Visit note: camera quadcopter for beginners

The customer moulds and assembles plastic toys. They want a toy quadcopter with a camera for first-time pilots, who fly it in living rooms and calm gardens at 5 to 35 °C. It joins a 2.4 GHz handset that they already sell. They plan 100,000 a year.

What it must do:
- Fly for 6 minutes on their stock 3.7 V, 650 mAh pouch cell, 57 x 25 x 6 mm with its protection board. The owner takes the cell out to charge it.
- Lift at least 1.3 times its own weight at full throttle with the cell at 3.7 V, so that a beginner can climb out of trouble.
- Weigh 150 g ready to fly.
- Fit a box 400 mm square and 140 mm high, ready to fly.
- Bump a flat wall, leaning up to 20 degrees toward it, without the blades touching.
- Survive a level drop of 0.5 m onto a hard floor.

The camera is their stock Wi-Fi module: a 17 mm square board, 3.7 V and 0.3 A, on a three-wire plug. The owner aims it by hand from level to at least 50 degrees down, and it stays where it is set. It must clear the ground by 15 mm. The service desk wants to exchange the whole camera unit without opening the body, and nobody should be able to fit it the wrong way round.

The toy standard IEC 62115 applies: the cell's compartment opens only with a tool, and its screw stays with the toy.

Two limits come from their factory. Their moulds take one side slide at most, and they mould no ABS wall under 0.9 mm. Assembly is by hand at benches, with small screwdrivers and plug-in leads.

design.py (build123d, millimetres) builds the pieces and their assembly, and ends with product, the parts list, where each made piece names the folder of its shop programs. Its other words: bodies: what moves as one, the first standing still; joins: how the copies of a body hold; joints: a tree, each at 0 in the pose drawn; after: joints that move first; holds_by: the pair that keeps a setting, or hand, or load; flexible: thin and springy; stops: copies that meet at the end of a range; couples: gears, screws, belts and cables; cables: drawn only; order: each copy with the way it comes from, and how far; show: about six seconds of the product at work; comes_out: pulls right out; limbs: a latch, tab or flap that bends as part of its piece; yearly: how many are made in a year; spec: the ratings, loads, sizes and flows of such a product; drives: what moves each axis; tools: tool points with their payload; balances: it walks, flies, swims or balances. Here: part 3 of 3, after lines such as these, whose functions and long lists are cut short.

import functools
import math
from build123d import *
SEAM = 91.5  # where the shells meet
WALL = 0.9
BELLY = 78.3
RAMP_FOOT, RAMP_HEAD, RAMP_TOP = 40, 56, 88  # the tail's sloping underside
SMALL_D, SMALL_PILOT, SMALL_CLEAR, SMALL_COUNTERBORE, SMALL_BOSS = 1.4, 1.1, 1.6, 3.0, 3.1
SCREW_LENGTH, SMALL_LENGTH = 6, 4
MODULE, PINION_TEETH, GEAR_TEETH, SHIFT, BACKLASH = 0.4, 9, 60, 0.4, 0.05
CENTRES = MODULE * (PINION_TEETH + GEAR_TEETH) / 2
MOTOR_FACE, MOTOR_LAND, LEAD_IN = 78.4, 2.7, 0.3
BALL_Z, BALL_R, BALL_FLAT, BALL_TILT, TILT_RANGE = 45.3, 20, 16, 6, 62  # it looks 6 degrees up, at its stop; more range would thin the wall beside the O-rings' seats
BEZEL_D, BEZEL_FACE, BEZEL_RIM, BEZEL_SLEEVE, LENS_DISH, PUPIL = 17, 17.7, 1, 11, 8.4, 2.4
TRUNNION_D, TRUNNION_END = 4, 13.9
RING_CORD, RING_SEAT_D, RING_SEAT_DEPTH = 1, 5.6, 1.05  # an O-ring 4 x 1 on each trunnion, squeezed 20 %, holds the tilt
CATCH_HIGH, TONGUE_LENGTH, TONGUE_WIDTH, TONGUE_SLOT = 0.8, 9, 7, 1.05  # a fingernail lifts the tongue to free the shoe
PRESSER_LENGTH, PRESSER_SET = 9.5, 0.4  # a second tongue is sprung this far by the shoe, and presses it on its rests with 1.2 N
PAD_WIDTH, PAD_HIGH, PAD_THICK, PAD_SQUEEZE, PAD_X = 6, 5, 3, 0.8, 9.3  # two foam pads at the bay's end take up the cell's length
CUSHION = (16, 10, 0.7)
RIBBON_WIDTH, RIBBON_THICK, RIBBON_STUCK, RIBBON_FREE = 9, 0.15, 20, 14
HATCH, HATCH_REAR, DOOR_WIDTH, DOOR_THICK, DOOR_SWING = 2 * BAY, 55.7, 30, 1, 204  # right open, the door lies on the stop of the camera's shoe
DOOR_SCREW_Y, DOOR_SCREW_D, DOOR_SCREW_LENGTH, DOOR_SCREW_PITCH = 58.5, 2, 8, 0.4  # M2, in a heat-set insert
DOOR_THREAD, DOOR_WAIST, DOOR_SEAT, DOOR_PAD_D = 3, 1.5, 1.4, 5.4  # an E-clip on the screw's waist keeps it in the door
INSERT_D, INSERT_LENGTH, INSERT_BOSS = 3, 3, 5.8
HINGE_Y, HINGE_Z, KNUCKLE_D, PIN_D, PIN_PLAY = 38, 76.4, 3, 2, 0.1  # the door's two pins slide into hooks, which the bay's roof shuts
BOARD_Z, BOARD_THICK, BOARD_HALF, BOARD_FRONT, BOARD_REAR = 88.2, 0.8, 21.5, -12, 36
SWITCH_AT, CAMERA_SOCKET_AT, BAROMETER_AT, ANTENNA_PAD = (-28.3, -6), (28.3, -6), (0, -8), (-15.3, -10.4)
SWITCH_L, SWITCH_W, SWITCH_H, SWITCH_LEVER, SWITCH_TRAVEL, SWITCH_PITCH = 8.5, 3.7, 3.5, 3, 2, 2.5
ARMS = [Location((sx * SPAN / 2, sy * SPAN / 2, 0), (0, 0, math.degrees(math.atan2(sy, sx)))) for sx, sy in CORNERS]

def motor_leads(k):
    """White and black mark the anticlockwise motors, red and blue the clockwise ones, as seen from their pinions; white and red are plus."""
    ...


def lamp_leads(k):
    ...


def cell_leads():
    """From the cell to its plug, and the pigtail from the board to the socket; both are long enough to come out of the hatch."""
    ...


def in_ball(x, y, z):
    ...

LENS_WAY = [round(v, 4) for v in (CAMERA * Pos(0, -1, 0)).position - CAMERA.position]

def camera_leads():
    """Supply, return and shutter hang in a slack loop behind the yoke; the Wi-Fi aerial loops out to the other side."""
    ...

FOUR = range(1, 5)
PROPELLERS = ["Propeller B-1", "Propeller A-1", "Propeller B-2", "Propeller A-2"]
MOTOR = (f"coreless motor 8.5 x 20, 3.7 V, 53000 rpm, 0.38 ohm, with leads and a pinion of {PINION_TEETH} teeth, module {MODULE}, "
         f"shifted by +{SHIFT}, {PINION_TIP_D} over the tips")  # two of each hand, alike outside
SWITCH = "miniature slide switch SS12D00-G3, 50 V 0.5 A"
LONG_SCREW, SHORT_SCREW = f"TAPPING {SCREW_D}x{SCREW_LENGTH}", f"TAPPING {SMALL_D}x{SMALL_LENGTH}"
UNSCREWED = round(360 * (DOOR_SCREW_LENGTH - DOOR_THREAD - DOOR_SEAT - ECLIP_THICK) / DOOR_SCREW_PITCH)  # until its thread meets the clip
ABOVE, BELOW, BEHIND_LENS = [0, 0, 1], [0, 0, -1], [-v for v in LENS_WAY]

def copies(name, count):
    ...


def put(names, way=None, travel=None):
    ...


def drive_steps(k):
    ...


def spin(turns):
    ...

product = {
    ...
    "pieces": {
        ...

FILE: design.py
        "Pinion": {"bought": MOTOR, "material": "brass", "finish": "brass", "grams": 0.31},
        "Friction ring": {"bought": f"ORING {TRUNNION_D}x{RING_CORD}"},
        "LED": {"bought": "LED lamp 3 mm, 3 V 20 mA", "material": "epoxy", "finish": "clear", "grams": 0.1},
        "Cell": {"bought": "lithium polymer pouch cell 602555, 3.7 V, 650 mAh, 25 C, 6 x 25 x 57 with its leads and a 15 A protection board with its own thermistor", "material": "cell in aluminium foil", "finish": "aluminium", "grams": 15.5},
        "Camera module": {"bought": "Wi-Fi camera module 640 x 480 with lens, for one cell, 3.7 V 0.3 A", "material": "board, plastic optics", "finish": "black plastic", "grams": 2.2},
        "Switch body": {"bought": SWITCH, "material": "zinc steel", "finish": "zinc steel", "grams": 0.24},
        "Switch lever": {"bought": SWITCH, "material": "pom", "finish": "black plastic", "grams": 0.03},
        "Motor socket": {"bought": "wire-to-board socket, 2.0 pitch, 2 pins, 3 A", "material": "PA6", "finish": "white plastic", "grams": 0.11},
        "Motor plug": {"bought": "crimp plug, 2.0 pitch, 2 pins, 3 A", "material": "PA6", "finish": "white plastic", "grams": 0.1},
        "Lamp socket": {"bought": "wire-to-board socket, 1.25 pitch, 2 pins, 1 A", "material": "PA6", "finish": "white plastic", "grams": 0.05},
        "Lamp plug": {"bought": "crimp plug, 1.25 pitch, 2 pins, 1 A", "material": "PA6", "finish": "white plastic", "grams": 0.04},
        "Camera socket": {"bought": "wire-to-board socket, 1.25 pitch, 3 pins, 1 A", "material": "PA6", "finish": "white plastic", "grams": 0.06},
        "Camera plug": {"bought": "crimp plug, 1.25 pitch, 3 pins, 1 A", "material": "PA6", "finish": "white plastic", "grams": 0.05},
        "Power socket": {"bought": "in-line battery socket on leads, 3.0 pitch, 2 round pins, 15 A", "material": "PA6", "finish": "red plastic", "grams": 0.3},
        "Power plug": {"bought": "in-line battery plug, 3.0 pitch, 2 round pins, 15 A", "material": "PA6", "finish": "red plastic", "grams": 0.3},
        "Barometer foam": {"bought": "self-adhesive open-cell foam cap 6.5 x 6.5 x 3", "material": "foam", "finish": "black foam", "grams": 0.01},
        "Cell pad": {"bought": f"self-adhesive pad of soft foam {PAD_WIDTH} x {PAD_HIGH} x {PAD_THICK}, 30 kPa at 25 %", "material": "foam", "finish": "black foam", "grams": 0.01},
        "Cell cushion": {"bought": "self-adhesive pad of soft foam {} x {} x {}, 30 kPa at 25 %".format(*CUSHION), "material": "foam", "finish": "black foam", "grams": 0.01},
        "Pull ribbon": {"bought": f"self-adhesive battery pull tab {RIBBON_WIDTH} x {RIBBON_STUCK + RIBBON_FREE}", "material": "PET", "finish": "black plastic", "grams": 0.06, "flexible": True},
        **{name: {"bought": "bead of hot-melt glue", "material": "EVA", "finish": "black plastic", "grams": 0.08} for name in ("Pigtail bead", "Camera bead")},
        "Door insert": {"bought": f"INSERT M{DOOR_SCREW_D}x{INSERT_LENGTH}"},
        "Door screw": {"bought": f"captive pan head screw M{DOOR_SCREW_D} x {DOOR_SCREW_LENGTH}, cross recess, thread {DOOR_THREAD} long, waist {DOOR_WAIST}", "material": "zinc steel", "finish": "zinc steel", "grams": 0.25,
                       "threads": [{"male": True, "d": DOOR_SCREW_D, "pitch": DOOR_SCREW_PITCH, "from": [0, 0, DOOR_THREAD - DOOR_SCREW_LENGTH], "to": [0, 0, -DOOR_SCREW_LENGTH]}]},
        "Door clip": {"bought": f"DIN6799 {DOOR_WAIST}"},
        "Aerial": {"bought": "insulated copper wire, 0.4 core, cut to 31", "material": "copper wire in PVC", "finish": "black plastic", "grams": 0.05},
        **{name: {"bought": LONG_SCREW} for name in ("Shell screw", "Propeller screw", "Guard screw", "Skid screw")},
        **{name: {"bought": SHORT_SCREW} for name in ("Board screw", "Module screw", "Carrier screw")},
        "Ball screw": {"bought": f"TAPPING {SMALL_D}x{SCREW_LENGTH}"},
    },
    "bodies": {
        "frame": ["Lower shell-1"],
        **{f"rotor {k}": [f"Rotor shaft-{k}", f"Main gear-{k}", f"Propeller adapter-{k}", PROPELLERS[k - 1], f"Propeller screw-{k}"] for k in FOUR},
        **{f"motor {k}": [f"Motor shaft-{k}", f"Pinion-{k}"] for k in FOUR},
        "camera": ["Ball front-1", "Ball rear-1", "Bezel-1", "Camera module-1", "Camera bead-1", *copies("Module screw", 2), *copies("Ball screw", 2)],
        "door": ["Battery door-1", "Door clip-1"],
        "door screw": ["Door screw-1"],
        "switch": ["Switch lever-1"],
    },
    "joins": [
        *[[f"{a}-{k}", f"{b}-{k}", "press"] for k in FOUR for a, b in (("Bush", "Carrier"), ("Motor can", "Carrier"), ("Main gear", "Rotor shaft"), ("Propeller adapter", "Rotor shaft"))],
        *[[f"Bush-{k + 4}", f"Carrier-{k}", "press"] for k in FOUR],
        ["Door insert-1", "Lower shell-1", "press"],  # its knurl is melted in
        *[[f"{kind} plug-{k + 1}", f"{kind} socket-{k + 1}", "press"]  # held by their spring contacts, and pulled by hand
          for kind, count in (("Motor", 4), ("Lamp", 4), ("Power", 1), ("Camera", 1)) for k in range(count)],
        *[[f"Lamp lens-{k}", other, "glue"] for k in FOUR for other in ("Lower shell-1", f"LED-{k}")],
        *[[name, "Flight board-1", "solder"] for name in (*copies("Motor socket", 4), *copies("Lamp socket", 4), "Camera socket-1", "Switch body-1", "Aerial-1")],
        *[[name, "Flight board-1", "glue"] for name in ("Barometer foam-1", "Pigtail bead-1")],
        *[[name, "Lower shell-1", "glue"] for name in copies("Cell pad", 2)], *[[name, "Cell-1", "glue"] for name in ("Cell cushion-1", "Pull ribbon-1")],
        ["Camera bead-1", "Ball rear-1", "glue"], ["Bezel-1", "Ball front-1", "glue"], ["Yoke-1", "Lower shell-1", "snap"],
    ],
    "joints": [
        *[{"name": f"rotor {k}", "type": "hinge", "on": "frame", "moves": f"rotor {k}", "at": list((arm * Pos(0, 0, SEAM)).position), "axis": ABOVE} for k, arm in zip(FOUR, ARMS)],
        *[{"name": f"motor {k}", "type": "hinge", "on": "frame", "moves": f"motor {k}", "at": list((arm * Pos(-CENTRES, 0, MOTOR_FACE)).position), "axis": ABOVE} for k, arm in zip(FOUR, ARMS)],
        {"name": "camera tilt", "type": "hinge", "on": "frame", "moves": "camera", "at": [0, 0, BALL_Z], "axis": [1, 0, 0], "range": [0, TILT_RANGE], "holds_by": ["Friction ring-1", "Ball rear-1"]},
        # The door's screw comes off the insert's thread only: its clip keeps it in the door, and it swings with that
        {"name": "door screw", "type": "screw", "on": "frame", "moves": "door screw", "at": [0, DOOR_SCREW_Y, RAMP_TOP], "axis": BELOW, "pitch": DOOR_SCREW_PITCH, "range": [0, UNSCREWED], "comes_out": True},
        {"name": "door", "type": "hinge", "on": "frame", "moves": "door", "at": [0, HINGE_Y, HINGE_Z], "axis": [-1, 0, 0], "range": [0, DOOR_SWING],
         "after": {"door screw": UNSCREWED}, "holds_by": ["Door screw-1", "Battery door-1"]},  # from 160 degrees on it pushes the camera's slack leads aside
        {"name": "power switch", "type": "slide", "on": "frame", "moves": "switch", "at": [*SWITCH_AT, BOARD_Z - SWITCH_H], "axis": [0, -1, 0], "range": [0, SWITCH_TRAVEL]},
    ],
    "stops": [{"joint": "camera tilt", "at": 0, "between": ["Ball front-1", "Yoke-1"]}, {"joint": "camera tilt", "at": TILT_RANGE, "between": ["Ball rear-1", "Yoke-1"]},
              {"joint": "door", "at": DOOR_SWING, "between": ["Battery door-1", "Lower shell-1"]}, {"joint": "door screw", "at": UNSCREWED, "between": ["Door screw-1", "Door clip-1"]}],
    "limbs": [{"name": "shoe presser", "of": "Lower shell-1", "box": [[-TONGUE_WIDTH / 2 - 0.5, -2, BELLY - 1], [TONGUE_WIDTH / 2 + 0.5, PRESSER_LENGTH, BELLY + WALL + 0.1]],
               "at": [0, PRESSER_LENGTH, BELLY + WALL / 2], "axis": [-1, 0, 0], "range": [0, 3]}],
    "couples": [{"follows": f"motor {k}", "drive": f"rotor {k}", "ratio": -GEAR_TEETH / PINION_TEETH, "between": [f"Pinion-{k}", f"Main gear-{k}"]} for k in FOUR],
    # 0.667 mN m/A x 6.67 x 0.88, less 0.14 A of idle current: 6.4 mN m at 1.8 A, which hovers at 3850 rpm, and 9.8 mN m at 2.65 A, where the current is limited.
    # That is 4800 rpm and 66 g of lift a rotor, 1.55 times the craft's weight. With 55 milliohm in cell, plug and leads it lasts down to 3.85 V; at 3.7 V it is 1.45 times.
    "drives": [{"joint": f"rotor {k}", "by": [f"Motor can-{k}", f"Motor shaft-{k}"], "rated": 0.0064, "peak": 0.0098, "speed": 4800 * 6} for k in FOUR],
    "tools": [{"on": "Camera module-1", "at": list(in_ball(0, -BEZEL_FACE, 0)[:3]), "payload_kg": 0}],
    "balances": True,
    # Rails. VBAT: the cell, 3.7 V, 5.4 A in hover and 11 A at most, through plug and pigtail to J1. VSW: VBAT through the switch, 0.42 A,
    #   for camera, lamps and regulator. +2V8: the regulator, 2.8 V 50 mA, for controller, gyro, barometer and receiver; it holds down to 2.9 V.
    # Motors 1 to 4: straight from VBAT and not through the switch, by the MOSFETs Q1 to Q4, through J2 to J5 and two leads in each arm.
    #   Each returns through a shunt (R19 to R22) that the controller reads: it holds the current to 2.65 A, also at the start and in a throttle step,
    #   and stops all four when one draws that for 0.3 s at under 45 % duty, which only a jammed rotor does.
    # Lamps 1 to 4: 10 to 18 mA each, from VSW by Q5 and Q6, through J6 to J9 and two leads in each arm. Camera: 0.3 A from VSW by Q7, which cuts it when the rotors have stood still too long, through J10 and three leads.
    # Gyro, barometer and receiver sit on the board. There is no brake, encoder or stop button: with the switch off, the gates are pulled low.
    # The controller's program is not part of this design
    "cables": [*(wire for k in range(4) for wire in (*motor_leads(k), *lamp_leads(k))), *cell_leads(), *camera_leads()],
    "order": [
        put("Lower shell-1"), put("Door insert-1", ABOVE, 5), put(copies("Lamp lens", 4), ABOVE, 15), put(copies("LED", 4), ABOVE, 15), put(copies("Cell pad", 2), [0, 1, 0], 5),
        {"put": ["Battery door-1"], "path": [[0, 5, 0], [0, 0, -20]]}, put("Door screw-1", BELOW, 12), {"put": ["Door clip-1"], "path": [[0, -6, 0], [0, 0, 15]]},
        {"group": "cell", "steps": [put("Cell-1"), put("Pull ribbon-1", BELOW, 5), put("Cell cushion-1", ABOVE, 5)]}, put("@cell", ABOVE, 20),  # the user slides it out and in through the hatch
        put("Bay roof-1", ABOVE, 20),
        *[step for k in FOUR for step in drive_steps(k)],
        {"group": "board", "steps": [put("Flight board-1"), put([*copies("Motor socket", 4), *copies("Lamp socket", 4), "Aerial-1", "Barometer foam-1"], ABOVE, 5),
                                     put("Pigtail bead-1", ABOVE, 5),  # laid on molten, round the soldered leads
                                     put("Camera socket-1", BELOW, 5), put(["Switch body-1", "Switch lever-1"], BELOW, 5)]},
        put("@board", ABOVE, 20), put(copies("Board screw", 4), ABOVE, 12), put([*copies("Motor plug", 4), *copies("Lamp plug", 4)], ABOVE, 8),
        put("Power socket-1", ABOVE, 8),  # it comes with the board, and hangs on its pigtail
        put("Power plug-1", [1, 0, 0], 7),  # the user plugs the pair outside the hatch, and tucks it in
        put("Upper shell-1", ABOVE, 35), put(copies("Shell screw", 13), BELOW, 35),
        put(copies("Skid", 2), BELOW, 20), put(copies("Skid screw", 4), BELOW, 12),
        put(copies("Guard", 4), ABOVE, 45), put(copies("Guard screw", 4), ABOVE, 12),
        {"group": "ball front", "steps": [put("Ball front-1"), put("Bezel-1", LENS_WAY, 6), put("Camera module-1", BEHIND_LENS, 20), put(copies("Module screw", 2), BEHIND_LENS, 15)]},
        {"group": "ball rear", "steps": [put("Ball rear-1"), put("Camera bead-1", LENS_WAY, 20)]},  # laid in molten, round the threaded leads
        {"group": "camera", "steps": [put("Yoke-1"), put("Friction ring-1", [-1, 0, 0], 6), put("Friction ring-2", [1, 0, 0], 6), put("@ball front", LENS_WAY, 25), put("@ball rear", BEHIND_LENS, 25), put(copies("Ball screw", 2), BEHIND_LENS, 25)]},
        put("@camera", [0, -1, 0], 70), put("Camera plug-1", BELOW, 10),
        put(PROPELLERS, ABOVE, 20), put(copies("Propeller screw", 4), ABOVE, 10),  # the adapters' flats carry the torque, and the screws only the lift
    ],
    "show": [{"move": {"power switch": SWITCH_TRAVEL}, "seconds": 0.4}, {"move": {"camera tilt": 50}, "seconds": 1}, {"light": True, "seconds": 0.3},
             {"move": spin(7), "seconds": 3, "steady": True}, {"move": {**spin(10), "camera tilt": 0}, "seconds": 1.3, "steady": True}],
    "spec": {"grams": 150, "volts": 3.7, "watts": 19, "run_hours": 0.1},
}
